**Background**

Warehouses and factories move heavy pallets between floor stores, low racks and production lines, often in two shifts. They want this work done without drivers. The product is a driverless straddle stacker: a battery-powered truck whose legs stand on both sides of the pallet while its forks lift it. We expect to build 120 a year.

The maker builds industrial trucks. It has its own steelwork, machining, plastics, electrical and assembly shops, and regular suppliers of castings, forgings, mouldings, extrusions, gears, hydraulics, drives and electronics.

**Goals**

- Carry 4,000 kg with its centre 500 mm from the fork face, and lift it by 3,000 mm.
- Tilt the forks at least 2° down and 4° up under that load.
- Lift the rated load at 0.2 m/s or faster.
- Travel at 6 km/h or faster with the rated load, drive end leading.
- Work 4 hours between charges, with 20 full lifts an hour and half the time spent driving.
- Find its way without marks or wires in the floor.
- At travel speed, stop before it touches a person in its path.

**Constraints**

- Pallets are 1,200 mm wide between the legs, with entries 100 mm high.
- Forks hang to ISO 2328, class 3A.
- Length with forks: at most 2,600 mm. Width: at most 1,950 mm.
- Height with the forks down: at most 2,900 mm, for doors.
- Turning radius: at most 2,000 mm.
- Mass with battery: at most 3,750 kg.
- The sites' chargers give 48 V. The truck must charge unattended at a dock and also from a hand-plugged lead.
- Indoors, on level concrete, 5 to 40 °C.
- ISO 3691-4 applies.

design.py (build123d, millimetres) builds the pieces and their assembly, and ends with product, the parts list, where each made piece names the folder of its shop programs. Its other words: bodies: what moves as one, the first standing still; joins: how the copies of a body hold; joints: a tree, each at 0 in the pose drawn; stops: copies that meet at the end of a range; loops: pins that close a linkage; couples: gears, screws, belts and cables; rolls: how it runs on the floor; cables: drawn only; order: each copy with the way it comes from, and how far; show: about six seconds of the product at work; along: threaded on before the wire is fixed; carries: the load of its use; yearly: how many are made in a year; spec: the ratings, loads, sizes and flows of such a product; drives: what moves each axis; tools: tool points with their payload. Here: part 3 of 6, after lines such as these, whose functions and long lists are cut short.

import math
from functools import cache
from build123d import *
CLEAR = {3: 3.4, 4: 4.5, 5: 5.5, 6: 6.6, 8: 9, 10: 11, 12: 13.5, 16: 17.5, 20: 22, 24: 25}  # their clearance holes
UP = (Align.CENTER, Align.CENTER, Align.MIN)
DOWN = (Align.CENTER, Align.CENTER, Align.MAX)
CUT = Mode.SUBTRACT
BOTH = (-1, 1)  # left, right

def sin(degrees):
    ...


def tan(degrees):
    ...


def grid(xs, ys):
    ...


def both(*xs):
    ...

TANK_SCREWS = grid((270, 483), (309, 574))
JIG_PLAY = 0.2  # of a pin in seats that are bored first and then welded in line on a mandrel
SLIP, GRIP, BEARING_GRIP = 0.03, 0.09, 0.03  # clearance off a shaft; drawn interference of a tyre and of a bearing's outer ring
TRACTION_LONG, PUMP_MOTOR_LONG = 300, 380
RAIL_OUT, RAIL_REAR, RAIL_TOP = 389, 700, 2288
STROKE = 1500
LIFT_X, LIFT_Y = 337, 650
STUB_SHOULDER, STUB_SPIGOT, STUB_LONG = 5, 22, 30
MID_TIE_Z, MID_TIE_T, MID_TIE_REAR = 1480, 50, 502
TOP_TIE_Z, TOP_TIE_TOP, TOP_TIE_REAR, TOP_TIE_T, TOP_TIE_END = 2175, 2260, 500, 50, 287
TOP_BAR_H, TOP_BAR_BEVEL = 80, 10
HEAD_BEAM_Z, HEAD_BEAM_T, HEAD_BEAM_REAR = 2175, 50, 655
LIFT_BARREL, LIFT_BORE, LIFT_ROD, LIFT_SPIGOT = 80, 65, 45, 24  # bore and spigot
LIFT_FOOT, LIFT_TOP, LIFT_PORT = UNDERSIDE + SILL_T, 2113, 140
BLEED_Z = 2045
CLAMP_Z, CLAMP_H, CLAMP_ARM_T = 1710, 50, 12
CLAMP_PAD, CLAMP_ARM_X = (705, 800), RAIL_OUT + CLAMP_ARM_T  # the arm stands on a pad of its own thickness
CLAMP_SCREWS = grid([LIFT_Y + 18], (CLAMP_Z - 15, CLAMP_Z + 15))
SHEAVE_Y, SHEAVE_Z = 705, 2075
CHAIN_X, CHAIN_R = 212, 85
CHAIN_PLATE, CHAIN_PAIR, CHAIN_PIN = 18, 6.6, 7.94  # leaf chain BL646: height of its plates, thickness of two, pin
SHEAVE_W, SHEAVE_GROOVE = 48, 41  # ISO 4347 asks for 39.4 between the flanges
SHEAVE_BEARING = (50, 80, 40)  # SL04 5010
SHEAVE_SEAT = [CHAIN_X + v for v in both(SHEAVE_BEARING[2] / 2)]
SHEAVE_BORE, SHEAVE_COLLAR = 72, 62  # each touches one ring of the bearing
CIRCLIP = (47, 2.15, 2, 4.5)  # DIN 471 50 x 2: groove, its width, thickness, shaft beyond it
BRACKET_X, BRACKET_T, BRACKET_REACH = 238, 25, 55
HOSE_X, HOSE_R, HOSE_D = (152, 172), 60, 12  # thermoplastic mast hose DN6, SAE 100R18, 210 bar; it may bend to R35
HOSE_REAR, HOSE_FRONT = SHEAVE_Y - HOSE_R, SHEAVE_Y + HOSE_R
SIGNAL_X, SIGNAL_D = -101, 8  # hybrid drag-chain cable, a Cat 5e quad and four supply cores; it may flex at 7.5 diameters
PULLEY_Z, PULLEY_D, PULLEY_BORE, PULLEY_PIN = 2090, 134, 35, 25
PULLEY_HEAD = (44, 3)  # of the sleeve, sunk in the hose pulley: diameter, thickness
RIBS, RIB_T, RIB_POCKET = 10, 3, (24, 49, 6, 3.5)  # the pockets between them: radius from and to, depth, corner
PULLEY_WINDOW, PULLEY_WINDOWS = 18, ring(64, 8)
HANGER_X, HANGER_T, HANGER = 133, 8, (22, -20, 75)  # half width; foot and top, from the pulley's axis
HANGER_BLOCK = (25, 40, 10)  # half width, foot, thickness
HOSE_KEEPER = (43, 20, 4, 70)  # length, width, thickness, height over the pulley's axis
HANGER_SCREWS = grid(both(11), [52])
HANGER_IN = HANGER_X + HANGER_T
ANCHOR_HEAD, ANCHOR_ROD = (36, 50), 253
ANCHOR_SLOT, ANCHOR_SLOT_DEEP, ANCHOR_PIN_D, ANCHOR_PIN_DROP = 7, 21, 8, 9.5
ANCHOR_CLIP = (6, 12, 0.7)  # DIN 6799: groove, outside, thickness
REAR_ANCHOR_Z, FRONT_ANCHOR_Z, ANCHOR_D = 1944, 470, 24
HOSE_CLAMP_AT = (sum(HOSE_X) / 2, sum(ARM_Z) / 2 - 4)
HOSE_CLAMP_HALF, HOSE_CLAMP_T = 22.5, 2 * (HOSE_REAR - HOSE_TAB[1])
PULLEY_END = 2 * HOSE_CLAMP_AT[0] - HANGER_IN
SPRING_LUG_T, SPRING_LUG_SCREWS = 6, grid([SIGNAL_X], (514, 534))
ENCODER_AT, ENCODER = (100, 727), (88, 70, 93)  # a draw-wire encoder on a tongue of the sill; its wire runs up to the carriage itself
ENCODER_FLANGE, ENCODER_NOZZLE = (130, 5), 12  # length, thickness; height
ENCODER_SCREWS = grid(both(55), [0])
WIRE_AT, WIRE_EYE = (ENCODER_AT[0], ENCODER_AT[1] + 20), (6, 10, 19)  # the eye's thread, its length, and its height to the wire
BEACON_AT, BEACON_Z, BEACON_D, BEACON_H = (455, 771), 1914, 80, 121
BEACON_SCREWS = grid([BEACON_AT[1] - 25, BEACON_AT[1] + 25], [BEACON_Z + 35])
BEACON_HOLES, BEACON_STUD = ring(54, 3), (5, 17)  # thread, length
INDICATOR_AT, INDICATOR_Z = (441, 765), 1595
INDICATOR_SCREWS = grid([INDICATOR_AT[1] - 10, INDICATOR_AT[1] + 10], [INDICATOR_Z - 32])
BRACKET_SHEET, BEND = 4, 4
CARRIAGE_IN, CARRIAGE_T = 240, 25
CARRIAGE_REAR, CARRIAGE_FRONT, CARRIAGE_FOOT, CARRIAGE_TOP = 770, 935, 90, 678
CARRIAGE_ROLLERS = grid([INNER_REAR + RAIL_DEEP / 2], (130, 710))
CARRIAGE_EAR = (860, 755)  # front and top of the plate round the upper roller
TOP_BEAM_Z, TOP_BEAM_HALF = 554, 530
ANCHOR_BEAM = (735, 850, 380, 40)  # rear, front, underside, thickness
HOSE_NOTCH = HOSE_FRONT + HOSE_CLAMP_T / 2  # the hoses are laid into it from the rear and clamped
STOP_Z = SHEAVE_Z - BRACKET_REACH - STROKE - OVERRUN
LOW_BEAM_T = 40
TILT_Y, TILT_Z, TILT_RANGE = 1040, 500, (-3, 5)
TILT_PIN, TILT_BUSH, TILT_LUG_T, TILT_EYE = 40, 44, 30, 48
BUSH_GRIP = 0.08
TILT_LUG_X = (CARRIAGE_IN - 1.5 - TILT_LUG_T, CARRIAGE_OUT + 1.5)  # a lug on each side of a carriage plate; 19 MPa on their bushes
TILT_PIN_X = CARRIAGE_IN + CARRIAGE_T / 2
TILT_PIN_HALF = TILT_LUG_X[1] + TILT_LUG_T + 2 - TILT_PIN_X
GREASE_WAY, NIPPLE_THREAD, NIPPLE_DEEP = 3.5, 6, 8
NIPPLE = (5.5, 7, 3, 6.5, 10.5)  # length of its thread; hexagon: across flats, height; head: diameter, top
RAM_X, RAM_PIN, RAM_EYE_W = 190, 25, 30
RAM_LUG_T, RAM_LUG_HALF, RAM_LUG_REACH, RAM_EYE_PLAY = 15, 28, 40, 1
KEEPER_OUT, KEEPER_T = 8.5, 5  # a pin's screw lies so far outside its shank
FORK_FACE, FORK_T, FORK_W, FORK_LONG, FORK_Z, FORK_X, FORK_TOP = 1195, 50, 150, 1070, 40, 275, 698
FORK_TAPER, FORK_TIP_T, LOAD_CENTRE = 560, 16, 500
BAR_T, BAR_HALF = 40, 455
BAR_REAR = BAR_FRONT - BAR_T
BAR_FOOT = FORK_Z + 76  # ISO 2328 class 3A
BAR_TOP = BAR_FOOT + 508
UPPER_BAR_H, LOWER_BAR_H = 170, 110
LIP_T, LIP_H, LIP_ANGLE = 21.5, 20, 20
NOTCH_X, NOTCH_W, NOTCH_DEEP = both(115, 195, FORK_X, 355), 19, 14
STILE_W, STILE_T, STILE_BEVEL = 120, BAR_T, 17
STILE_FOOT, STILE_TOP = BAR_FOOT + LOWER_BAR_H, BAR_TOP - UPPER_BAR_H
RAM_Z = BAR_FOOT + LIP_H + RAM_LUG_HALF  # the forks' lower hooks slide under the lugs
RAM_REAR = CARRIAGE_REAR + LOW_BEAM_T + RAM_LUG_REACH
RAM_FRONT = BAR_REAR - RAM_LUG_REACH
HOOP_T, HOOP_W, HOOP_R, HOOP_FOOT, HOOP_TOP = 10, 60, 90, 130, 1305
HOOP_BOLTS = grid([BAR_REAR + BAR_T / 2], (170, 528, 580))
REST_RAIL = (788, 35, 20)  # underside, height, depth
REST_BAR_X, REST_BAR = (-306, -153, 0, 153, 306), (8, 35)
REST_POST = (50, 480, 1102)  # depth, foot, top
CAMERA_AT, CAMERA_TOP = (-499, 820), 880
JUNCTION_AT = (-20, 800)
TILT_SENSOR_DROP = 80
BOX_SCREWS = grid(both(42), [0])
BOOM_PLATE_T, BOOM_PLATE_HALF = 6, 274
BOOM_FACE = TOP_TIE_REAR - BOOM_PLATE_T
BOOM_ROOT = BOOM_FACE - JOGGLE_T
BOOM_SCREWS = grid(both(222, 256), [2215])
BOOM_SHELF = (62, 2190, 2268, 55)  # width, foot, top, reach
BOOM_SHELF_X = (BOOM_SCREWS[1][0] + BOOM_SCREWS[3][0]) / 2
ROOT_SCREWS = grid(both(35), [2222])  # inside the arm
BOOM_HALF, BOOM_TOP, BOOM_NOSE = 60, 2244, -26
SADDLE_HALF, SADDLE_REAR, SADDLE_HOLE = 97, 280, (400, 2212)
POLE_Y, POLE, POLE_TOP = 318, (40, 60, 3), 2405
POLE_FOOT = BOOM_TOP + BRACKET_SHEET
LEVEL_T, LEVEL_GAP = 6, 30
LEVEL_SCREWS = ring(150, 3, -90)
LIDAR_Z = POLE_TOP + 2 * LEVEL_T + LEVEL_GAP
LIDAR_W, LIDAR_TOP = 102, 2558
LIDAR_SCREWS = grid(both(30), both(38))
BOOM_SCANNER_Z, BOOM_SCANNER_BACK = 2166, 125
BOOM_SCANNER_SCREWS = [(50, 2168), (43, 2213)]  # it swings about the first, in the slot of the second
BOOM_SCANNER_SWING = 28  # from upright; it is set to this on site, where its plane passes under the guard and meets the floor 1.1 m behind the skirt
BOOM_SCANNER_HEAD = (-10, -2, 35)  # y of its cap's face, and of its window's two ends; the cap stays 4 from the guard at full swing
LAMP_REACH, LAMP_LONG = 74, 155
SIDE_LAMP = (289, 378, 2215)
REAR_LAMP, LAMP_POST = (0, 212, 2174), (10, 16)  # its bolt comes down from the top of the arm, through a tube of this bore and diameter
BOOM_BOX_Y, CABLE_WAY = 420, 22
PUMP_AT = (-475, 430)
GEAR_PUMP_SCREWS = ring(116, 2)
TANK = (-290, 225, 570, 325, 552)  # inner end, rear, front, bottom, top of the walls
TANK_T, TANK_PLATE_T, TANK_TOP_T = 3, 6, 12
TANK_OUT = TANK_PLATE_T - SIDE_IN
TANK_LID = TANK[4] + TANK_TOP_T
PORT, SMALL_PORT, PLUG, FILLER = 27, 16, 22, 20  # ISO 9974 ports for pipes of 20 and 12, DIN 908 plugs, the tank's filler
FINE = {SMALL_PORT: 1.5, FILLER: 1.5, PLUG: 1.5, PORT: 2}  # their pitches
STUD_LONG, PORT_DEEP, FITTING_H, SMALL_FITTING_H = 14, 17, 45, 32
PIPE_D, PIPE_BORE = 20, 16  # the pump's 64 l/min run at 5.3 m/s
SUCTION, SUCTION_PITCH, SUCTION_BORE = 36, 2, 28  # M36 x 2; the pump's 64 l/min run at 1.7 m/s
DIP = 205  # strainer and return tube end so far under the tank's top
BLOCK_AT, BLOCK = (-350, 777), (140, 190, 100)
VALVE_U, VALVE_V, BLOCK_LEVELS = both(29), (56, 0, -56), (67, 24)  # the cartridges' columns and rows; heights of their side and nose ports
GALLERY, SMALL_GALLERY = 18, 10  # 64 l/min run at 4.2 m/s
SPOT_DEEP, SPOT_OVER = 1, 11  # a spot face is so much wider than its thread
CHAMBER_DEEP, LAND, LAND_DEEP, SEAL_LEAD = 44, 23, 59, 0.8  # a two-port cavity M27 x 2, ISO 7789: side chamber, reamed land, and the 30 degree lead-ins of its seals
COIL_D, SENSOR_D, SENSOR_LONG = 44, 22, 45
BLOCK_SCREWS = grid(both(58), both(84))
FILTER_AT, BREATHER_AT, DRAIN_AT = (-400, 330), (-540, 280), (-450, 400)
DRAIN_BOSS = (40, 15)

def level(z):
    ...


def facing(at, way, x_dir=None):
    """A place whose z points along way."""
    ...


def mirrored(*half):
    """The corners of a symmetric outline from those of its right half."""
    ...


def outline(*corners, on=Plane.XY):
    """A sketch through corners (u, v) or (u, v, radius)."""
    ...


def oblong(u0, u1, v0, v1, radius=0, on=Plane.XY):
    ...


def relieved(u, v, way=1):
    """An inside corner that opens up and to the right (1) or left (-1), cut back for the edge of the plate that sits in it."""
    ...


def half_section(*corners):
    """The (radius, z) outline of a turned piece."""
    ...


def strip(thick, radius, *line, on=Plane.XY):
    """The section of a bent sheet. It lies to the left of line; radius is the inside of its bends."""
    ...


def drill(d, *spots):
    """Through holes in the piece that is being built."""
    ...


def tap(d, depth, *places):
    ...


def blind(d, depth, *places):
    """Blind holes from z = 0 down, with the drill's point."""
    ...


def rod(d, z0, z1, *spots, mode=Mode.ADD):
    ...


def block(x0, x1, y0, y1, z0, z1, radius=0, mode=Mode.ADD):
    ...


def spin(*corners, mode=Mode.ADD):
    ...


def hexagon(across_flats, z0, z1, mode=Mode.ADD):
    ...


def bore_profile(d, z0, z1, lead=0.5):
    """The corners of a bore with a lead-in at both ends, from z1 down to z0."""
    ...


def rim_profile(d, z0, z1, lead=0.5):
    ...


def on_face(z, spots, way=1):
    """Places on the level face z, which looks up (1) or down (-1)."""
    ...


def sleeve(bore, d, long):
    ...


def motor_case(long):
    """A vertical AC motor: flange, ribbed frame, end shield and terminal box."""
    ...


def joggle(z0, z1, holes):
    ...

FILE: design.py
def make_sheave_pin():
    """Its z is the distance from the truck's middle, as for the sheave and the pulleys.

    It goes through its bracket at full size and is welded on both faces: 48 MPa there and 71 at the bearing's shoulder, at the rated load.
    """
    seat, collar, (groove, slot, _, beyond) = (SHEAVE_BEARING[0] - SLIP) / 2, (SHEAVE_COLLAR - SLIP) / 2, CIRCLIP
    (inner, shoulder), end = SHEAVE_SEAT, BRACKET_X + BRACKET_T
    tip = inner - slot - beyond
    with BuildPart() as pin:
        spin((0, tip), (seat - 1, tip), (seat, tip + 1), (seat, inner - slot), (groove / 2, inner - slot), (groove / 2, inner), (seat, inner), (seat, shoulder, 1),
             (collar, shoulder), (collar, end - 7), (collar - 6, end - 1), (0, end - 1))
    return pin.part


def make_sheave_circlip():
    inner, lug, back, gap = CIRCLIP[0] / 2, 6.9, 5.1, 6.3
    with BuildPart() as clip:
        rod(2 * inner + 1.6 * back, 0, CIRCLIP[2], (0, 0.2 * back))
        block(-gap / 2 - 5, gap / 2 + 5, -inner - lug + 0.6, 0, 0, CIRCLIP[2], 1)
        drill(2 * inner, (0, 0))
        block(-gap / 2, gap / 2, -inner - lug, 0, 0, CIRCLIP[2], mode=CUT)
        drill(2.5, *grid(both(gap / 2 + 2.5), [-inner - 3.8]))
    return clip.part


def make_chain_sheave():
    tread, z0, z1, seat = CHAIN_R - CHAIN_PLATE / 2 - 0.5, CHAIN_X - SHEAVE_W / 2, CHAIN_X + SHEAVE_W / 2, (SHEAVE_BEARING[1] - BEARING_GRIP) / 2
    left, right = [CHAIN_X + v for v in both(SHEAVE_GROOVE / 2)]
    with BuildPart() as sheave:
        spin((CHAIN_R, z0), (CHAIN_R, left), (tread, left), (tread, right), (CHAIN_R, right), (CHAIN_R, z1), (seat + 1, z1), (seat, z1 - 1), (seat, SHEAVE_SEAT[0]), (SHEAVE_BORE / 2, SHEAVE_SEAT[0]), (SHEAVE_BORE / 2, z0))
    return sheave.part


def make_pulley_sleeve():
    """A hose pulley's axle, screwed to its hanger."""
    head, neck, barrel = PULLEY_HEAD[0] / 2, PULLEY_END - PULLEY_HEAD[1] + 0.3, PULLEY_BORE / 2 - 0.05
    with BuildPart() as piece:
        spin((0, HANGER_IN), (barrel - 0.5, HANGER_IN), (barrel, HANGER_IN + 0.5), (barrel, neck), (head, neck), (head, neck + PULLEY_HEAD[1]), (0, neck + PULLEY_HEAD[1]))
        tap(10, 22, facing((0, 0, HANGER_IN), (0, 0, -1)))
    return piece.part


def grooved_pulley(z0, z1, d, middles, *bore):
    grooves = [c for z in middles for c in ((PULLEY_D / 2, z - d / 2 - 1), (HOSE_R - d / 2 - 0.5, z - d / 2 - 1, 3), (HOSE_R - d / 2 - 0.5, z + d / 2 + 1, 3), (PULLEY_D / 2, z + d / 2 + 1))]
    with BuildPart() as pulley:
        spin((PULLEY_D / 2, z0), *grooves, (PULLEY_D / 2, z1), *bore)
    return pulley.part


def hose_pulley_blank():
    z0, floor, recess = HANGER_IN + 0.3, PULLEY_END - PULLEY_HEAD[1], PULLEY_HEAD[0] / 2 + 1
    return grooved_pulley(z0, PULLEY_END, HOSE_D, HOSE_X, (recess, PULLEY_END), (recess, floor), *bore_profile(PULLEY_BORE, z0, floor))


def rib_pocket():
    """The pocket between two ribs that lies on +x."""
    r0, r1, _, corner = RIB_POCKET
    half = 180 / RIBS
    apex = RIB_T / 2 / sin(half)
    with BuildSketch() as pocket:
        Circle(r1)
        Circle(r0, mode=CUT)
        add(outline((apex, 0), (apex + r1, -r1 * tan(half)), (apex + r1, r1 * tan(half))), mode=Mode.INTERSECT)
        fillet(pocket.vertices().filter_by(lambda v: abs(v.Y) > 1), corner)
    return pocket.sketch


def make_hose_pulley():
    with BuildPart() as pulley:
        add(hose_pulley_blank())
        for k in range(RIBS):
            extrude(Pos(0, 0, HANGER_IN + 0.3) * Rot(0, 0, 360 * k / RIBS) * rib_pocket(), RIB_POCKET[2], dir=(0, 0, 1), mode=CUT)
    return pulley.part


def make_cable_pulley():
    z0, z1 = [v - SIGNAL_X for v in both(10)]
    with BuildPart() as pulley:
        add(grooved_pulley(z0, z1, SIGNAL_D, [-SIGNAL_X], *bore_profile(PULLEY_PIN, z0, z1)))
        drill(PULLEY_WINDOW, *PULLEY_WINDOWS)
    return pulley.part


def make_cable_pulley_sleeve():
    z0, collar, barrel = -SIGNAL_X - 10.3, -SIGNAL_X + 10.3, PULLEY_PIN / 2 - 0.05
    with BuildPart() as piece:
        spin((barrel - 0.5, z0), (barrel, z0 + 0.5), (barrel, collar), (17, collar), (17, HANGER_X), *bore_profile(CLEAR[10], z0, HANGER_X))
    return piece.part


def make_hanger_block():
    half, foot, thick = HANGER_BLOCK
    with BuildPart() as piece:
        extrude(outline(*mirrored((half, foot, 5), (half, HEAD_BEAM_Z - PULLEY_Z))), thick)
        drill(CLEAR[6], *HANGER_SCREWS)
    return piece.part


def make_pin_hanger():
    half, foot, top = HANGER
    with BuildPart() as hanger:
        block(-half, half, foot, top, 0, HANGER_T, 4)
        drill(CLEAR[10], (0, 0))
        drill(6, *HANGER_SCREWS)
    return hanger.part


def make_hose_keeper():
    long, wide, thick, _ = HOSE_KEEPER
    with BuildPart() as keeper:
        extrude(outline((0, -wide / 2), (-long, -wide / 2, 4), (-long, wide / 2, 4), (0, wide / 2)), thick)
    return keeper.part


def anchor_blank():
    (d, high), r = ANCHOR_HEAD, ANCHOR_D / 2
    with BuildPart() as blank:
        spin((0, -ANCHOR_ROD), (r - 2, -ANCHOR_ROD), (r, 2 - ANCHOR_ROD), (r, -8), (r - 2.5, -8), (r - 2.5, 0), (d / 2, 0), (d / 2, high - 2), (d / 2 - 2, high), (0, high))
    return blank.part


def make_chain_anchor():
    d, high = ANCHOR_HEAD
    with BuildPart() as anchor:
        add(anchor_blank())
        for x in both(CHAIN_PAIR):
            block(x - ANCHOR_SLOT / 2, x + ANCHOR_SLOT / 2, -d, d, high - ANCHOR_SLOT_DEEP, high, mode=CUT)
        rod(ANCHOR_PIN_D, -d, d, facing((0, 0, high - ANCHOR_PIN_DROP), (1, 0, 0)), mode=CUT)
    return anchor.part


def make_chain_end():
    """The leaf chain's last links, whose two pairs of inner plates go into the anchor."""
    high, r = ANCHOR_HEAD[1], CHAIN_PLATE / 2
    with BuildPart() as links:
        for x in both(CHAIN_PAIR):
            extrude(oblong(-r, r, high - ANCHOR_PIN_DROP - r, high + ANCHOR_PIN_DROP + r, r - 0.5, on=Plane.YZ.offset(x)), CHAIN_PAIR / 2, both=True)
        extrude(oblong(-r, r, high + ANCHOR_PIN_DROP - r, high + 26, r - 0.5, on=Plane.YZ), CHAIN_PLATE, both=True)
        rod(ANCHOR_PIN_D, -20, 20, facing((0, 0, high - ANCHOR_PIN_DROP), (1, 0, 0)), mode=CUT)
    return links.part


ANCHOR_GRIP = ANCHOR_HEAD[0] + 0.3  # from the pin's head to its clip


def make_anchor_pin():
    r, groove, far = CHAIN_PIN / 2, ANCHOR_CLIP[0] / 2, -ANCHOR_GRIP - ANCHOR_CLIP[2] - 0.04
    with BuildPart() as pin:
        spin((0, 2.5), (5.5, 2.5), (6, 2), (6, 0), (r, 0), (r, -ANCHOR_GRIP), (groove, -ANCHOR_GRIP), (groove, far), (r, far), (r, far - 1.5), (r - 0.5, far - 2), (0, far - 2))
    return pin.part


def make_anchor_clip():
    groove, d, thick = ANCHOR_CLIP
    with BuildPart() as clip:
        rod(d, 0, thick)
        drill(groove, (0, 0))
        block(0, d, -2.6, 2.6, 0, thick, mode=CUT)
    return clip.part


PISTON_H, PISTON_Z = 60, 160


def make_lift_barrel():
    stop = PISTON_Z + PISTON_H + STROKE
    with BuildPart() as barrel:
        spin((0, LIFT_FOOT - 15), (LIFT_SPIGOT / 2 - 1, LIFT_FOOT - 15), (LIFT_SPIGOT / 2, LIFT_FOOT - 14), (LIFT_SPIGOT / 2, LIFT_FOOT), (LIFT_BARREL / 2, LIFT_FOOT), (LIFT_BARREL / 2, LIFT_TOP - 18), (LIFT_BARREL / 2 - 1, LIFT_TOP - 17), (LIFT_BARREL / 2, LIFT_TOP - 16), (LIFT_BARREL / 2, LIFT_TOP, 2), (LIFT_ROD / 2 + 0.04, LIFT_TOP), (LIFT_ROD / 2 + 0.04, LIFT_TOP - 70), (27, LIFT_TOP - 70), (27, stop), (LIFT_BORE / 2, stop), (LIFT_BORE / 2, PISTON_Z), (15, PISTON_Z), (15, LIFT_PORT - 10), (0, LIFT_PORT - 10))
        rod(27, 30, 65, facing((0, 0, LIFT_PORT), (1, 0, 0)))  # port with its burst valve
        rod(12, 0, 65, facing((0, 0, LIFT_PORT), (1, 0, 0)), mode=CUT)
        bleed = facing((0, 0, BLEED_Z), (-1, 0, 0))  # a sunk bleed screw
        rod(14, LIFT_BARREL / 2 - 5, LIFT_BARREL / 2, bleed, mode=CUT)
        rod(9, LIFT_BARREL / 2 - 5, LIFT_BARREL / 2 - 1, bleed)
        with PolarLocations(LIFT_BARREL / 2, 4, 45), Locations((0, 0, LIFT_TOP)):
            Box(8, 8, 15, align=DOWN, mode=CUT)  # the gland nut's notches for a hook spanner
    return barrel.part


def make_lift_rod():
    piston = LIFT_BORE / 2 - 0.04
    with BuildPart() as piece:
        spin((0, PISTON_Z), (piston, PISTON_Z), (piston, PISTON_Z + PISTON_H), (LIFT_ROD / 2, PISTON_Z + PISTON_H), (LIFT_ROD / 2, LIFT_TOP + 16), (0, LIFT_TOP + 16))
    return piece.part


def make_rod_head():
    with BuildPart() as head:
        spin((0, LIFT_TOP + 16), (36, LIFT_TOP + 16), (36, LIFT_TOP + 22), (29, HEAD_BEAM_Z), (0, HEAD_BEAM_Z))
        rod(16, HEAD_BEAM_Z - 36, HEAD_BEAM_Z, mode=CUT)
    return head.part


def clamp_screws():
    return [facing((CLAMP_ARM_X - LIFT_X, y - LIFT_Y, z - CLAMP_Z), (1, 0, 0)) for y, z in CLAMP_SCREWS]


def make_cylinder_clamp():
    """A band round the barrel, with a tapped foot."""
    foot = CLAMP_ARM_X - LIFT_X
    with BuildPart() as clamp:
        rod(LIFT_BARREL + 12, -CLAMP_H / 2, CLAMP_H / 2)
        block(0, foot, -42, 30, -CLAMP_H / 2, CLAMP_H / 2, 6)
        for z in (-CLAMP_H / 2 - 7, CLAMP_H / 2 + 3):
            block(-5, foot, -48, 30, z, z + 4, 8)
        block(foot - 8, foot, -8, 30, -CLAMP_H / 2 - 4, CLAMP_H / 2 + 4)
        drill(LIFT_BARREL, (0, 0))
        rod(8, -12, 0, *clamp_screws(), mode=CUT)
    return clamp.part


def make_clamp_arm():
    with BuildPart() as arm:
        block(LIFT_Y - 5, 740, CLAMP_Z - 32, CLAMP_Z + 32, 0, CLAMP_ARM_T, 6)
        drill(CLEAR[8], *CLAMP_SCREWS)
    return arm.part


def make_clamp_pad():
    with BuildPart() as pad:
        block(*CLAMP_PAD, CLAMP_Z - CLAMP_H / 2, CLAMP_Z + CLAMP_H / 2, 0, CLAMP_ARM_T, 6)
    return pad.part


def make_spring_lug():
    with BuildPart() as lug:
        block(SIGNAL_X - 14, SIGNAL_X + 14, MID_TIE_REAR + 2, HOSE_REAR + 14, 0, SPRING_LUG_T, 5)
        drill(CLEAR[6], *SPRING_LUG_SCREWS, (SIGNAL_X, HOSE_REAR))
    return lug.part


def make_tension_spring():
    """A close-wound spring between two threaded plugs."""
    with BuildPart() as spring:
        spin((3, 0), *[(9 - 1.5 * (k % 2), 2.5 * k) for k in range(51)], (0, 125), (0, 14), (3, 14))
    return spring.part


def make_cable_grip():
    with BuildPart() as grip:
        extrude(outline(*mirrored((3, 125), (3, 135), (15, 165), (15, 198, 3)), on=Plane.XZ), 9, both=True)
        extrude(outline(*mirrored((0, 140), (9, 164)), on=Plane.XZ), 9, both=True, mode=CUT)
        rod(SIGNAL_D, 160, 200, mode=CUT)
        rod(4, -9, 9, *[facing((x, 0, z), (0, 1, 0)) for x, z in grid(both(11), (170, 193))], mode=CUT)
    return grip.part

def make_height_encoder():
    (wide, deep, high), (long, thick) = ENCODER, ENCODER_FLANGE
    with BuildPart() as encoder:
        block(-long / 2, long / 2, -deep / 2, deep / 2, 0, thick, 5)
        block(-wide / 2, wide / 2, -deep / 2, deep / 2, thick, high, 8)
        rod(14, high, high + ENCODER_NOZZLE, (0, WIRE_AT[1] - ENCODER_AT[1]))
        drill(CLEAR[6], *ENCODER_SCREWS)
    return encoder.part


def make_wire_eye():
    """The encoder's wire hooks into it with its clip."""
    thread, long, high = WIRE_EYE
    with BuildPart() as eye:
        rod(thread, -long, 0)
        hexagon(10, 0, 4)
        rod(16, -2, 2, facing((0, 0, high - 8), (0, 1, 0)))
        rod(9, -2, 2, facing((0, 0, high - 8), (0, 1, 0)), mode=CUT)
    return eye.part


def make_beacon_bracket():
    x, y = BEACON_AT
    with BuildPart() as bracket:
        extrude(strip(BRACKET_SHEET, BEND, (RAIL_OUT, BEACON_Z + 55), (RAIL_OUT, BEACON_Z - BRACKET_SHEET), (x + 48, BEACON_Z - BRACKET_SHEET)), 44, both=True)
        for s in BOTH:
            extrude(outline((BEACON_Z + 12, s * 44), (BEACON_Z + 55, s * 44), (BEACON_Z + 55, s * 28), on=Plane.YZ.offset(RAIL_OUT)), BRACKET_SHEET, mode=CUT)
        rod(CLEAR[6], -8, 8, *[facing((RAIL_OUT, z, y - v), (1, 0, 0)) for v, z in BEACON_SCREWS], mode=CUT)
        rod(CLEAR[5], -8, 8, *[facing((x + u, BEACON_Z, v), (0, 1, 0)) for u, v in BEACON_HOLES], mode=CUT)
        rod(11, -8, 8, facing((x, BEACON_Z, 0), (0, 1, 0)), mode=CUT)
    return bracket.part


def make_beacon_base():
    with BuildPart() as base:
        spin((0, 0), (BEACON_D / 2 - 2, 0), (BEACON_D / 2 - 2, 20), (BEACON_D / 2 + 2, 22), (BEACON_D / 2 + 2, 34), (0, 34))
        rod(BEACON_STUD[0], -BEACON_STUD[1], 0, *BEACON_HOLES)
    return base.part


def make_beacon_lens():
    ribs = [(BEACON_D / 2 - 1 - 0.15 * k - 0.8 * (k % 2), 34 + 4 * k) for k in range(20)]
    with BuildPart() as lens:
        spin(*ribs, (BEACON_D / 2 - 4, BEACON_H, 5), (0, BEACON_H), (0, BEACON_H - 3), (BEACON_D / 2 - 8, BEACON_H - 3), (BEACON_D / 2 - 5, 34))
    return lens.part


def make_indicator_bracket():
    x, y = INDICATOR_AT
    with BuildPart() as bracket:
        extrude(strip(BRACKET_SHEET, BEND, (x + 16, INDICATOR_Z), (RAIL_OUT, INDICATOR_Z), (RAIL_OUT, INDICATOR_Z - 44)), 20, both=True)
        rod(CLEAR[6], -8, 8, *[facing((RAIL_OUT, z, y - v), (1, 0, 0)) for v, z in INDICATOR_SCREWS], mode=CUT)
        rod(CLEAR[8], -8, 8, facing((x, INDICATOR_Z, 0), (0, 1, 0)), mode=CUT)
    return bracket.part


def make_indicator_body():
    with BuildPart() as body:
        extrude(oblong(-37, 37, 14, 92, 8, on=Plane.YZ), 16, both=True)
        hexagon(19, 0, 14)
        rod(8, -14, 0)
    return body.part


def make_indicator_lens():
    with BuildPart() as lens:
        loft([oblong(-35, 35, 16, 90, 7, on=Plane.YZ.offset(16)), oblong(-28, 28, 24, 82, 7, on=Plane.YZ.offset(25))])
    return lens.part


# ---------------------------------------------------------------- carriage
def make_carriage_plate():
    nose = TILT_Y + TILT_EYE + 6
    with BuildPart() as plate:
        extrude(outline((CARRIAGE_REAR, CARRIAGE_FOOT, 15), (CARRIAGE_FRONT - 40, CARRIAGE_FOOT, 15), (CARRIAGE_FRONT, 380, 80), (nose, TILT_Z - 54, 45), (nose, TOP_BEAM_Z, 45), *relieved(CARRIAGE_FRONT, TOP_BEAM_Z), (CARRIAGE_FRONT, CARRIAGE_TOP),
                        (CARRIAGE_EAR[0] + 20, CARRIAGE_TOP, 20), (*CARRIAGE_EAR, 30), (CARRIAGE_REAR, CARRIAGE_EAR[1], 15),
                        (CARRIAGE_REAR, STOP_Z, 5), (ANCHOR_BEAM[0], STOP_Z, 4), (ANCHOR_BEAM[0], ANCHOR_BEAM[2] - 10, 10), (CARRIAGE_REAR, ANCHOR_BEAM[2] - 45, 20)), CARRIAGE_T)
        drill(STUB_SPIGOT, *CARRIAGE_ROLLERS)
        drill(TILT_PIN, (TILT_Y, TILT_Z))
        rod(10, 0, TOP_BEAM_Z - TILT_Z, facing((TILT_Y, TILT_Z, CARRIAGE_T / 2), (0, 1, 0)), mode=CUT)
    return plate.part


def make_top_beam():
    half = [(TOP_BEAM_HALF, TOP_BEAM_Z, 4), (TOP_BEAM_HALF + 18, CARRIAGE_TOP, 8), (TOP_BEAM_HALF - 4, CARRIAGE_TOP, 8), (505, 580, 8), (460, 590, 30), (455, CARRIAGE_TOP, 10)]
    with BuildPart() as beam:
        extrude(outline(*mirrored(*half)), CARRIAGE_T)
        drill(CLEAR[6], *grid(both(380, 440), [CARRIAGE_TOP - 20]))
    return beam.part


def junction_screws():
    return [(JUNCTION_AT[0] + u, JUNCTION_AT[1]) for u, _ in BOX_SCREWS]


def make_anchor_beam():
    rear, front, _, thick = ANCHOR_BEAM
    with BuildPart() as beam:
        block(-CARRIAGE_IN, CARRIAGE_IN, rear, front, 0, thick)
        drill(ANCHOR_D + 0.5, *grid(both(CHAIN_X), [SHEAVE_Y + CHAIN_R]))
        for x in both(HOSE_CLAMP_AT[0]):
            block(x - HOSE_CLAMP_HALF - 3, x + HOSE_CLAMP_HALF + 3, rear - 10, HOSE_NOTCH, 0, thick, 3, CUT)
            tap(5, 10, facing((x, HOSE_NOTCH, thick / 2), (0, -1, 0)))
        tap(5, 12, *on_face(thick, junction_screws()))
        tap(WIRE_EYE[0], WIRE_EYE[1] + 3, *on_face(0, [WIRE_AT], -1))
    return beam.part


def make_low_beam():
    with BuildPart() as beam:
        block(-CARRIAGE_IN, CARRIAGE_IN, CARRIAGE_FOOT + 15, RAM_Z + RAM_LUG_HALF, 0, LOW_BEAM_T)
    return beam.part


def make_ram_lug():
    with BuildPart() as lug:
        extrude(outline((-RAM_LUG_REACH, -RAM_LUG_HALF), (27, -RAM_LUG_HALF, 25), (27, RAM_LUG_HALF, 25), (-RAM_LUG_REACH, RAM_LUG_HALF)), RAM_LUG_T)
        drill(RAM_PIN, (0, 0))
        drill(6, (-KEEPER_X, 0))
    return lug.part


RAM_PIN_LONG, KEEPER_X = RAM_EYE_W + 2 * (RAM_EYE_PLAY + RAM_LUG_T + 1), RAM_PIN / 2 + KEEPER_OUT
RAM_PIN_GREASE = [(facing((0, 0, -KEEPER_T), (0, 0, -1)), KEEPER_T + RAM_PIN_LONG / 2 + 2), (facing((0, RAM_PIN / 2, RAM_PIN_LONG / 2 - 1), (0, 1, 0)), RAM_PIN / 2)]
TILT_BUSH_Z = TILT_LUG_X[1] + TILT_LUG_T / 2 - TILT_PIN_X
TILT_PIN_GREASE = [[(facing((0, 0, s * TILT_PIN_HALF), (0, 0, s)), TILT_PIN_HALF - TILT_BUSH_Z + 3), (facing((0, -TILT_PIN / 2, s * TILT_BUSH_Z), (0, -1, 0)), TILT_PIN / 2)] for s in BOTH]  # one for each bush
TILT_PIN_LOCK = (facing((0, TILT_PIN / 2, 0), (0, 1, 0)), 7)  # the hole for the tip of its screw, and its depth


def grease_ways(ways):
    """A way along the pin from its nipple, and a cross hole to what turns on it."""
    (mouth, depth), (outlet, to_axis) = ways
    tap(NIPPLE_THREAD, NIPPLE_DEEP, mouth)
    blind(GREASE_WAY, depth, mouth)
    blind(GREASE_WAY - 1, to_axis, outlet)


def ram_pin_blank():
    r = (RAM_PIN - JIG_PLAY) / 2
    with BuildPart() as blank:
        spin((0, -KEEPER_T), *rim_profile(2 * KEEPER_X + 14, -KEEPER_T, 0), (r, 0), (r, RAM_PIN_LONG - 1.5), (r - 1.5, RAM_PIN_LONG), (0, RAM_PIN_LONG))
    return blank.part


def make_ram_pin():
    """Its flange, under z = 0, is screwed to the lug so that it neither turns nor creeps out."""
    with BuildPart() as pin:
        add(ram_pin_blank())
        drill(CLEAR[6], (KEEPER_X, 0))
        grease_ways(RAM_PIN_GREASE)
    return pin.part


def tilt_pin_blank():
    with BuildPart() as blank:
        spin((0, -TILT_PIN_HALF), *rim_profile(TILT_PIN - JIG_PLAY, -TILT_PIN_HALF, TILT_PIN_HALF, 1.5), (0, TILT_PIN_HALF))
    return blank.part


def make_tilt_pin():
    """In double shear; a screw in the carriage plate holds its middle."""
    place, depth = TILT_PIN_LOCK
    with BuildPart() as pin:
        add(tilt_pin_blank())
        blind(CLEAR[10], depth, place)
        for ways in TILT_PIN_GREASE:
            grease_ways(ways)
    return pin.part


def make_grease_nipple():
    """DIN 71412 A."""
    deep, flats, body, head, high = NIPPLE
    with BuildPart() as nipple:
        Cylinder(NIPPLE_THREAD / 2, deep, align=DOWN)
        chamfer(nipple.edges().group_by(Axis.Z)[0], 0.6)
        with BuildSketch():
            RegularPolygon(flats / 2, 6, major_radius=False, rotation=30)
        extrude(amount=body)
        spin((0, body), (3, body), (2.45, body + 1.4), (2.45, body + 2.8), (head / 2, body + 3.8), (head / 2, body + 4.9), (1.6, high), (0, high))
        with Locations((0, 0, high)):
            Cylinder(1, 1, mode=CUT)
            with Locations((0, 0, -0.9)):
                Sphere(0.9)  # the ball that closes it
        rod(2.5, -deep, body, mode=CUT)
    return nipple.part


def make_tilt_bush():
    return sleeve(TILT_PIN, TILT_BUSH + BUSH_GRIP, TILT_LUG_T)


RAM_LONG = RAM_FRONT - RAM_REAR
RAM_PISTON, RAM_TRAVEL = (70, 95), (-20, 32)


def ram_eye(z):
    rod(54, -RAM_EYE_W / 2, RAM_EYE_W / 2, facing((0, 0, z), (1, 0, 0)))
    rod(RAM_PIN, -RAM_EYE_W, RAM_EYE_W, facing((0, 0, z), (1, 0, 0)), mode=CUT)


def make_tilt_barrel():
    bottom, top = RAM_PISTON[0] + RAM_TRAVEL[0], RAM_PISTON[1] + RAM_TRAVEL[1]
    with BuildPart() as barrel:
        spin((0, 20), (14, 20), (14, 34), (38, 34, 3), (38, top + 30, 3), (17.54, top + 30), (17.54, top), (31.5, top), (31.5, bottom), (0, bottom))
        block(-16, 16, -58, -34, 42, top + 22, 3)  # load-holding valves and ports
        ram_eye(0)
    return barrel.part


def make_tilt_rod():
    with BuildPart() as piece:
        spin((0, RAM_PISTON[0]), (31.46, RAM_PISTON[0]), (31.46, RAM_PISTON[1]), (17.5, RAM_PISTON[1]), (17.5, RAM_LONG - 36), (14, RAM_LONG - 33), (14, RAM_LONG - 20), (0, RAM_LONG - 20))
        ram_eye(RAM_LONG)
    return piece.part


def fork_bar(high, bolts, notches=()):
    """A class 3 fork bar, lying on its front; y runs from the lip's edge into the bar."""
    root = LIP_T + LIP_H * tan(LIP_ANGLE)
    with BuildPart() as bar:
        extrude(outline((0, 0), (high, 0), (high, BAR_T), (LIP_H, BAR_T), (LIP_H, root, 3), (0, LIP_T), on=Plane.YZ), BAR_HALF, both=True)
        for x in notches:
            extrude(outline((x - NOTCH_W / 2, -1), (x + NOTCH_W / 2, -1), (x + NOTCH_W / 2, NOTCH_DEEP, 3), (x - NOTCH_W / 2, NOTCH_DEEP, 3)), BAR_T, mode=CUT)
        tap(12, 24, *[facing((s * BAR_HALF, y, BAR_T / 2), (s, 0, 0)) for s in BOTH for y in bolts])
    return bar.part


def make_upper_fork_bar():
    with BuildPart() as bar:
        add(fork_bar(UPPER_BAR_H, [BAR_TOP - z for _, z in HOOP_BOLTS[1:]], NOTCH_X))
        tap(5, 10, *on_face(BAR_T, [(u, TILT_SENSOR_DROP) for u, _ in BOX_SCREWS]))
    return bar.part


def make_lower_fork_bar():
    with BuildPart() as bar:
        add(fork_bar(LOWER_BAR_H, [HOOP_BOLTS[0][1] - BAR_FOOT]))
        tap(5, 10, *[facing((u, 0, LIP_T / 2), (0, -1, 0)) for u, _ in BOX_SCREWS])
    return bar.part


def make_stile():
    """Both ends are bevelled from both faces, welded right through and ground flush. An inner stile bears 80 MPa there at the rated load."""
    bevel, half = STILE_BEVEL, STILE_T / 2
    end = lambda z, s: [(z + s * bevel, half - s * half), (z, half - s * (half - bevel)), (z, half + s * (half - bevel)), (z + s * bevel, half + s * half)]
    with BuildPart() as stile:
        extrude(outline(*end(STILE_FOOT, 1), *end(STILE_TOP, -1), on=Plane.YZ), STILE_W / 2, both=True)
    return stile.part


def make_tilt_lug():
    reach = BAR_REAR - TILT_Y
    with BuildPart() as lug:
        extrude(outline((reach, -40), (reach, 75), (-TILT_EYE, 40, 36), (-TILT_EYE, -40, 36)), TILT_LUG_T)
        drill(TILT_BUSH, (0, 0))
    return lug.part


def make_fork():
    """A forged fork arm with its two hooks; its origin is the heel's inner corner at floor level."""
    tip, back, play = FORK_LONG, -FORK_T, 0.3
    hook = lambda z, s: [(back, z + s * 45), (back - 48, z + s * 30, 8), (back - 48, z - s * (LIP_H - 4)), (back - LIP_T - play - (LIP_H - 4) * tan(LIP_ANGLE), z - s * (LIP_H - 4)), (back - LIP_T - play, z), (back, z)]
    with BuildPart() as fork:
        extrude(outline((back, FORK_Z, 60), (tip - FORK_TAPER, FORK_Z), (tip, FORK_Z + FORK_T - FORK_TIP_T), (tip, FORK_Z + FORK_T - 2), (tip - 30, FORK_Z + FORK_T), (0, FORK_Z + FORK_T, 20), (0, FORK_TOP, 8), (back, FORK_TOP), on=Plane.YZ), FORK_W / 2, both=True)
        extrude(outline(*hook(BAR_TOP, 1), on=Plane.YZ), FORK_W / 2 - 15, both=True)
        extrude(outline((back + 12, BAR_FOOT - 38), *hook(BAR_FOOT - play, -1)[1:], (back + 12, BAR_FOOT - play), on=Plane.YZ), FORK_W / 2 - 15, both=True)
        extrude(outline(*mirrored((FORK_W, -200), (FORK_W, tip - 90), (FORK_W / 2, tip - 90), (FORK_W / 2 - 15, tip, 40))), 800, mode=Mode.INTERSECT)
        rod(NOTCH_W - 0.4, BAR_TOP - 1, BAR_TOP + 50, (0, back - 12), mode=CUT)
        block(-10, 10, tip - 70, tip + 1, 0, FORK_Z + FORK_T - 6, mode=CUT)  # pocket of the tip sensor
        extrude(outline((back, 0), (tip, 0), (tip, FORK_Z + FORK_T - FORK_TIP_T + 8), (tip - FORK_TAPER, FORK_Z + 8), (back, FORK_Z + 8), on=Plane.YZ), 4, both=True, mode=CUT)  # and the groove of its cable
    return fork.part


def make_fork_latch():
    r = NOTCH_W / 2 - 0.4
    with BuildPart() as latch:
        spin((0, 1 - NOTCH_DEEP), (r - 3, 1 - NOTCH_DEEP), (r, 4 - NOTCH_DEEP), (r, 46), (12, 46), (12, 62, 3), (0, 62))
    return latch.part


def make_tip_sensor():
    with BuildPart() as sensor:
        block(-9.9, 9.9, -60, -10, -10, -0.1, 2)
    return sensor.part


def make_backrest_hoop():
    x = BAR_HALF + HOOP_T
    with BuildPart() as hoop:
        extrude(strip(HOOP_T, HOOP_R - HOOP_T / 2, (x, HOOP_FOOT), (x, HOOP_TOP), (-x, HOOP_TOP), (-x, HOOP_FOOT)), HOOP_W)
        rod(CLEAR[12], -x, x, *[facing((0, z, BAR_REAR + HOOP_W - y), (1, 0, 0)) for y, z in HOOP_BOLTS], mode=CUT)
    return hoop.part


def make_backrest_rail():
    with BuildPart() as rail:
        Box(2 * BAR_HALF, REST_RAIL[2], REST_RAIL[1], align=UP)
    return rail.part


def make_backrest_bar():
    with BuildPart() as bar:
        Box(*REST_BAR, HOOP_TOP - HOOP_T - REST_RAIL[0] - REST_RAIL[1], align=UP)
    return bar.part


def make_backrest_post():
    deep, foot, top = REST_POST
    with BuildPart() as post:
        extrude(outline((BAR_REAR, foot), (BAR_REAR, top), (BAR_REAR - 15, top), (BAR_REAR - deep, top - 30), (BAR_REAR - deep, foot + 30)), HOOP_T)
    return post.part


def camera_screws():
    return [(CAMERA_AT[0], CAMERA_AT[1] + v) for v, _ in BOX_SCREWS]


def make_camera_bracket():
    x = CAMERA_AT[0]
    with BuildPart() as bracket:
        extrude(outline((x - 21, 512, 45), (-380, 512, 8), (-380, 580, 8), (x + 21, 580, 15), (x + 21, CAMERA_TOP), (x - 21, CAMERA_TOP)), HOOP_T)
        drill(5, *camera_screws())
        drill(CLEAR[6], *grid((-432, -398), [530]))
    return bracket.part


def make_camera_visor():
    with BuildPart() as visor:
        block(-21, 21, -70, 0, 0, 6, 4)
    return visor.part


def make_small_box(wide, high):
    """A sealed sensor or distributor on a flange with two screw holes."""
    with BuildPart() as box:
        block(-50, 50, -wide / 2, wide / 2, 0, 3, 4)
        block(-34, 34, -wide / 2, wide / 2, 3, high, 4)
        drill(CLEAR[5], *BOX_SCREWS)
    return box.part


# ---------------------------------------------------------------- sensor boom
def make_boom_plate():
    with BuildPart() as plate:
        block(-BOOM_PLATE_HALF, BOOM_PLATE_HALF, TOP_TIE_TOP - TOP_BAR_H, TOP_TIE_TOP, 0, BOOM_PLATE_T, 8)
        drill(CLEAR[8], *BOOM_SCREWS, *ROOT_SCREWS)
    return plate.part


def make_boom_pad():
    return joggle(TOP_TIE_TOP - TOP_BAR_H, TOP_TIE_TOP, ROOT_SCREWS)


def make_boom_shelf():
    """Drawn from the side."""
    wide, foot, top, reach = BOOM_SHELF
    back = BOOM_FACE - BRACKET_SHEET
    with BuildPart() as shelf:
        extrude(strip(BRACKET_SHEET, BEND, (back, foot), (back, top), (back - reach, top)), wide / 2, both=True)
        rod(CLEAR[8], -8, 8, *[facing((back, z, x - BOOM_SHELF_X), (1, 0, 0)) for x, z in BOOM_SCREWS if x > 0], mode=CUT)
    return shelf.part


def boom_channel(half, top, rear, flank):
    """An inverted channel from the boom plate rearward, its flanks cut to an outline in (y, z)."""
    extrude(strip(BRACKET_SHEET, BEND, (half, 2100), (half, top), (-half, top), (-half, 2100)), BOOM_ROOT - rear)
    extrude(outline(*[(z, BOOM_ROOT - y, *r) for y, z, *r in flank], on=Plane.YZ.offset(-100)), 200, mode=Mode.INTERSECT)


def on_boom(y, z, x=0, way=(0, 1, 0)):
    """A place in the frame of the boom's channels."""
    return facing((x, z, BOOM_ROOT - y), way)


def make_boom_arm():
    flank = [(BOOM_ROOT, 2260), (BOOM_ROOT, 2200), (331, 2200), (240, 2168), (164, 2153), (30, 2153), (30, 2222, 6), (-8, 2222, 6), (-8, 2144), (BOOM_NOSE, 2144), (BOOM_NOSE, 2260)]
    pivot, screw = [Vector(z, BOOM_ROOT - y) for y, z in BOOM_SCANNER_SCREWS]
    swing = screw - pivot
    with BuildPart() as arm:
        boom_channel(BOOM_HALF, BOOM_TOP, BOOM_NOSE, flank)
        rod(CLEAR[5], -BOOM_HALF, BOOM_HALF, on_boom(*BOOM_SCANNER_SCREWS[0], way=(1, 0, 0)), mode=CUT)
        with BuildSketch(Plane.YZ):
            with BuildLine(mode=Mode.PRIVATE):
                arc = CenterArc(pivot, swing.length, math.degrees(math.atan2(swing.Y, swing.X)), -BOOM_SCANNER_SWING)
            SlotArc(arc, CLEAR[5])
        extrude(amount=BOOM_HALF, both=True, mode=CUT)
        rod(CABLE_WAY, -5, 5, on_boom(POLE_Y, BOOM_TOP), on_boom(BOOM_BOX_Y, BOOM_TOP), mode=CUT)
        rod(CLEAR[8], -5, 5, on_boom(REAR_LAMP[1], BOOM_TOP), mode=CUT)
        rod(CLEAR[5], -5, 5, *[on_boom(BOOM_BOX_Y + v, BOOM_TOP) for v, _ in BOX_SCREWS], mode=CUT)
    return arm.part


def make_boom_saddle():
    with BuildPart() as saddle:
        boom_channel(SADDLE_HALF, POLE_FOOT, SADDLE_REAR, [(BOOM_ROOT, 2260), (BOOM_ROOT, 2182), (386, 2182), (SADDLE_REAR + 10, 2226), (SADDLE_REAR, 2226), (SADDLE_REAR, 2260)])
        rod(CABLE_WAY, -5, 5, on_boom(POLE_Y, POLE_FOOT), on_boom(BOOM_BOX_Y, POLE_FOOT), mode=CUT)
        rod(7, -5, 5, *[on_boom(BOOM_BOX_Y + v, POLE_FOOT) for v, _ in BOX_SCREWS], mode=CUT)
        rod(CLEAR[4], -SADDLE_HALF, SADDLE_HALF, on_boom(*SADDLE_HOLE, way=(1, 0, 0)), mode=CUT)
    return saddle.part


def make_boom_guard():
    with BuildPart() as guard:
        extrude(outline(*mirrored((BOOM_HALF, 2111, 38), (BOOM_HALF, BOOM_TOP, 8))), BRACKET_SHEET)
    return guard.part


def make_lamp_bridge():
    with BuildPart() as bridge:
        block(BRACKET_SHEET - BOOM_HALF, BOOM_HALF - BRACKET_SHEET, -20, 20, 0, BRACKET_SHEET)
        drill(CLEAR[8], (0, 0))
    return bridge.part


def make_lamp_post():
    """It keeps the lamp's bolt from drawing the arm's top down"""
    return plain_tube(*LAMP_POST, BOOM_TOP - 2 * BRACKET_SHEET - REAR_LAMP[2])


def make_pole():
    wide, deep, wall = POLE
    with BuildPart() as pole:
        block(-wide / 2, wide / 2, -deep / 2, deep / 2, 0, POLE_TOP - POLE_FOOT, wall + 1)
        block(wall - wide / 2, wide / 2 - wall, wall - deep / 2, deep / 2 - wall, 0, POLE_TOP - POLE_FOOT, 1, CUT)
    return pole.part


def make_pole_plate():
    with BuildPart() as plate:
        extrude(outline((-20, -92, 12), (20, -92, 12), (102, -5, 15), (78, 62, 15), (-86, 62, 15), (-86, 5, 15)), LEVEL_T)
        drill(6, *LEVEL_SCREWS)
        drill(CABLE_WAY, (0, 0))
    return plate.part


def make_lidar_plate():
    with BuildPart() as plate:
        extrude(outline(*mirrored((14, -88, 8), (56, -52, 8), (80, 25, 8), (80, 56, 10))), LEVEL_T)
        drill(CLEAR[6], *LEVEL_SCREWS)
        drill(CLEAR[5], *LIDAR_SCREWS)
        drill(CABLE_WAY, (0, 0))
    return plate.part


def make_lidar_base():
    with BuildPart() as base:
        block(-LIDAR_W / 2, LIDAR_W / 2, -LIDAR_W / 2, LIDAR_W / 2, 0, 18, 22)
        rod(5, 0, 12, *LIDAR_SCREWS, mode=CUT)
    return base.part


def make_lidar_body():
    with BuildPart() as body:
        block(-LIDAR_W / 2, LIDAR_W / 2, -LIDAR_W / 2, LIDAR_W / 2, 18, 40, 22)
        block(-43, 43, -43, 43, 40, 57, 20)
        fillet(body.edges().group_by(Axis.Z)[-1], 4)
    return body.part


def make_lidar_window():
    with BuildPart() as window:
        spin((0, 57), (36, 57), (32, 99), (0, 99))
    return window.part


def make_lidar_cap():
    with BuildPart() as cap:
        spin((0, 99), (40, 99), (40, 105, 3), (25, LIDAR_TOP - LIDAR_Z, 30), (0, LIDAR_TOP - LIDAR_Z))
    return cap.part


def boom_scanner_screws():
    return [facing((s * (BOOM_HALF - BRACKET_SHEET), y, z), (s, 0, 0)) for s in BOTH for y, z in BOOM_SCANNER_SCREWS]


def make_boom_scanner():
    half, axis = BOOM_HALF - BRACKET_SHEET, facing((0, 0, BOOM_SCANNER_Z), (0, 1, 0))
    face, neck, foot = BOOM_SCANNER_HEAD
    with BuildPart() as scanner:
        extrude(outline(*mirrored((half, BOOM_SCANNER_Z - 52, 45), (half, BOOM_SCANNER_Z + 56, 8)), on=Plane.XZ.offset(-BOOM_SCANNER_BACK)), BOOM_SCANNER_BACK - foot)
        revolve(axis * half_section((0, face), (38, face, 2), (38, neck), (36, neck), (45, foot), (0, foot)), Axis(axis.position, (0, 1, 0)))
        rod(5, -10, 0, *boom_scanner_screws(), mode=CUT)
    return scanner.part


LAMP_PIVOT = Pos(0, 0, -LAMP_REACH) * Rot(-45, 0, 0)  # the lamp's body in its yoke; it shines along its -z


def make_lamp_body():
    """A warning lamp in its yoke, which hangs from z = 0."""
    half = LAMP_LONG / 2
    with BuildPart() as lamp:
        extrude(strip(3, 3, (half + 3, -LAMP_REACH - 10), (half + 3, -22), (-half - 3, -22), (-half - 3, -LAMP_REACH - 10), on=Plane.XZ), 11, both=True)
        rod(24, -24, 0)
        rod(8, -14, 0, mode=CUT)
        rod(14, -half - 9, half + 9, facing((0, 0, -LAMP_REACH), (1, 0, 0)))
        with Locations(LAMP_PIVOT):
            with Locations((0, 0, -18)):
                Box(LAMP_LONG, 54, 44)
            with Locations(*[(x, 0, 14) for x in range(-66, 67, 12)]):
                Box(4, 50, 22)
    return lamp.part


def make_lamp_lens():
    with BuildPart() as lens:
        extrude(LAMP_PIVOT * oblong(5 - LAMP_LONG / 2, LAMP_LONG / 2 - 5, -22, 22, 5, on=Plane.XY.offset(-42)), 2)
        rod(36, -45, -42, *[LAMP_PIVOT * Pos(x, 0) for x in both(35)])
    return lens.part


def make_lamp_arm():
    x, y, _ = SIDE_LAMP
    with BuildPart() as arm:
        extrude(strip(BRACKET_SHEET, BEND, (x, y - 22), (x, BOOM_FACE), (205, BOOM_FACE)), 26, both=True)
        rod(CLEAR[8], -8, 8, facing((x, y, 0), (1, 0, 0)), *[facing((u, BOOM_FACE, 0), (0, 1, 0)) for u, _ in BOOM_SCREWS if u > 0], mode=CUT)
    return arm.part


# ---------------------------------------------------------------- hydraulics
def make_pump_motor():
    with BuildPart() as motor:
        add(motor_case(PUMP_MOTOR_LONG))
        rod(10, -4, 16, *GEAR_PUMP_SCREWS, mode=CUT)
    return motor.part


def make_gear_pump():
    with BuildPart() as pump:
        rod(140, -20, -4)
        block(-45, 45, -52, 52, -125, -20, 16)
        rod(SUCTION + 8, -160, -125)  # suction
        rod(32, 50, 85, facing((0, 0, -85), (0, -1, 0)))  # pressure
        drill(CLEAR[10], *GEAR_PUMP_SCREWS)
    return pump.part


def make_tank_wrapper():
    end, rear, front, bottom, top = TANK
    with BuildPart() as wrapper:
        extrude(strip(TANK_T, TANK_T, (rear, top), (rear, bottom), (front, bottom), (front, top)), end - TANK_T - TANK_OUT)
        rod(22, -5, 5, facing((DRAIN_AT[1], bottom, DRAIN_AT[0] - TANK_OUT), (0, 1, 0)), mode=CUT)
    return wrapper.part


def make_drain_boss():
    return plain_tube(SMALL_PORT, *DRAIN_BOSS)


def make_tank_end():
    _, rear, front, bottom, top = TANK
    with BuildPart() as plate:
        extrude(outline((rear, top), (rear, bottom, 2 * TANK_T), (front, bottom, 2 * TANK_T), (front, top)), TANK_T)
    return plate.part


def make_tank_flange():
    _, rear, front, bottom, _ = TANK
    with BuildPart() as plate:
        block(rear - 8, front - 2, bottom - 30, TANK_LID + 30, 0, TANK_PLATE_T, 6)
        drill(CLEAR[8], *TANK_SCREWS)
    return plate.part


def make_tank_lid():
    with BuildPart() as lid:
        block(TANK_OUT, TANK[0], TANK[1], TANK[2], 0, TANK_TOP_T)
        drill(FILLER, BREATHER_AT)
        drill(SUCTION, PUMP_AT, FILTER_AT)
    return lid.part


# The valve block's circuit:
#   pump inlet: sides of the relief valve and the lift valve, and the tilt feed;
#   nose of the lift valve: nose of the check valve. The two take 7 bar at full flow, so the pump lifts the rated load with 157;
#   lift line: pressure sensor, and sides of the check valve and the holding valve, so that the load presses both poppets shut;
#   nose of the holding valve: nose of the flow regulator, which passes 64 l/min at most, 320 mm/s at the forks, whatever the load;
#   side of the regulator: side of the lowering valve, the second poppet that holds the load;
#   return: noses of the lowering valve and the relief valve. It goes through the filter.
def along_block(s, v, z, u):
    """A drilling from the left or right face to the column u, as place and depth."""
    end = BLOCK[0] / 2 - SPOT_DEEP
    return facing((s * end, v, z), (s, 0, 0)), end - s * u


def up_block(s, u, z):
    """A drilling from the underside or the top to the middle row."""
    end = BLOCK[1] / 2 - SPOT_DEEP
    return facing((u, s * end, z), (0, s, 0)), end


def block_bores():
    """Ports: pump inlet, lift line, return. Small ports: tilt feed, pressure sensor. Plugs: the four galleries between the cartridges."""
    (left, right), (high, middle, low), (side_z, nose_z) = VALVE_U, VALVE_V, BLOCK_LEVELS
    top = BLOCK[2] - SPOT_DEEP
    return {"cavities": [(place, top - nose_z + GALLERY / 2 + 1) for place in on_face(top, grid(VALVE_U, VALVE_V))],
            "ports": [along_block(-1, high, side_z, right), up_block(-1, right, side_z), along_block(-1, middle, nose_z, left)],
            "small ports": [along_block(1, v, side_z, right) for v in (high, middle)],
            "plugs": [up_block(1, right, nose_z), along_block(1, low, nose_z, left), up_block(-1, left, side_z), up_block(1, left, nose_z)]}


def bore_sizes(kind):
    """A bore's thread."""
    thread = {"plugs": PLUG, "small ports": SMALL_PORT}.get(kind, PORT)
    return thread, CHAMBER_DEEP if kind == "cavities" else PORT_DEEP + 3 * FINE[thread], SMALL_GALLERY if thread == SMALL_PORT else GALLERY


def make_valve_block():
    with BuildPart() as piece:
        Box(*BLOCK, align=UP)
        drill(CLEAR[8], *BLOCK_SCREWS)
        for kind, bores in block_bores().items():
            thread, floor, passage = bore_sizes(kind)
            for place, depth in bores:
                rod(thread + SPOT_OVER, 0, SPOT_DEEP, place, mode=CUT)
                rod(thread, -PORT_DEEP, 0, place, mode=CUT)
                blind(thread - FINE[thread], floor, place)
                blind(passage, depth, place)
                if kind == "cavities":
                    blind(LAND, LAND_DEEP, place)
                    for d, z in seal_leads():
                        with Locations(place * level(z)):
                            Cone(d / 2 - 2 * SEAL_LEAD, d / 2, 2 * SEAL_LEAD / tan(30), align=DOWN, mode=CUT)
    return piece.part


def seal_leads():
    """The cones that lead a cartridge's two seals in, by their diameter and height at the wide end."""
    return [(PORT + 2 * SEAL_LEAD, 0), (LAND + 2 * SEAL_LEAD, -CHAMBER_DEEP - ((PORT - FINE[PORT] - LAND) / 2 - SEAL_LEAD) * tan(31))]


def port_stud(thread=PORT):
    rod(thread, -STUD_LONG, 0)
    hexagon({SMALL_PORT: 22, FILLER: 24, PORT: 32}[thread], 0, 12)


def make_pipe_fitting():
    with BuildPart() as fitting:
        port_stud()
        rod(30, 12, FITTING_H)
        drill(PIPE_BORE, (0, 0))
    return fitting.part


def make_small_pipe_fitting():
    with BuildPart() as fitting:
        port_stud(SMALL_PORT)
        rod(20, 12, SMALL_FITTING_H)
        drill(9, (0, 0))
    return fitting.part


def make_pressure_sensor():
    with BuildPart() as sensor:
        port_stud(SMALL_PORT)
        rod(SENSOR_D - 1, 12, SENSOR_LONG)
        rod(4, -STUD_LONG, 0, mode=CUT)
    return sensor.part


def make_suction_fitting():
    with BuildPart() as fitting:
        rod(SUCTION, -STUD_LONG, 0)
        hexagon(46, 0, 14)
        rod(SUCTION - 3, -DIP, FITTING_H)  # strainer below, hose tail above
        drill(SUCTION_BORE, (0, 0))
    return fitting.part
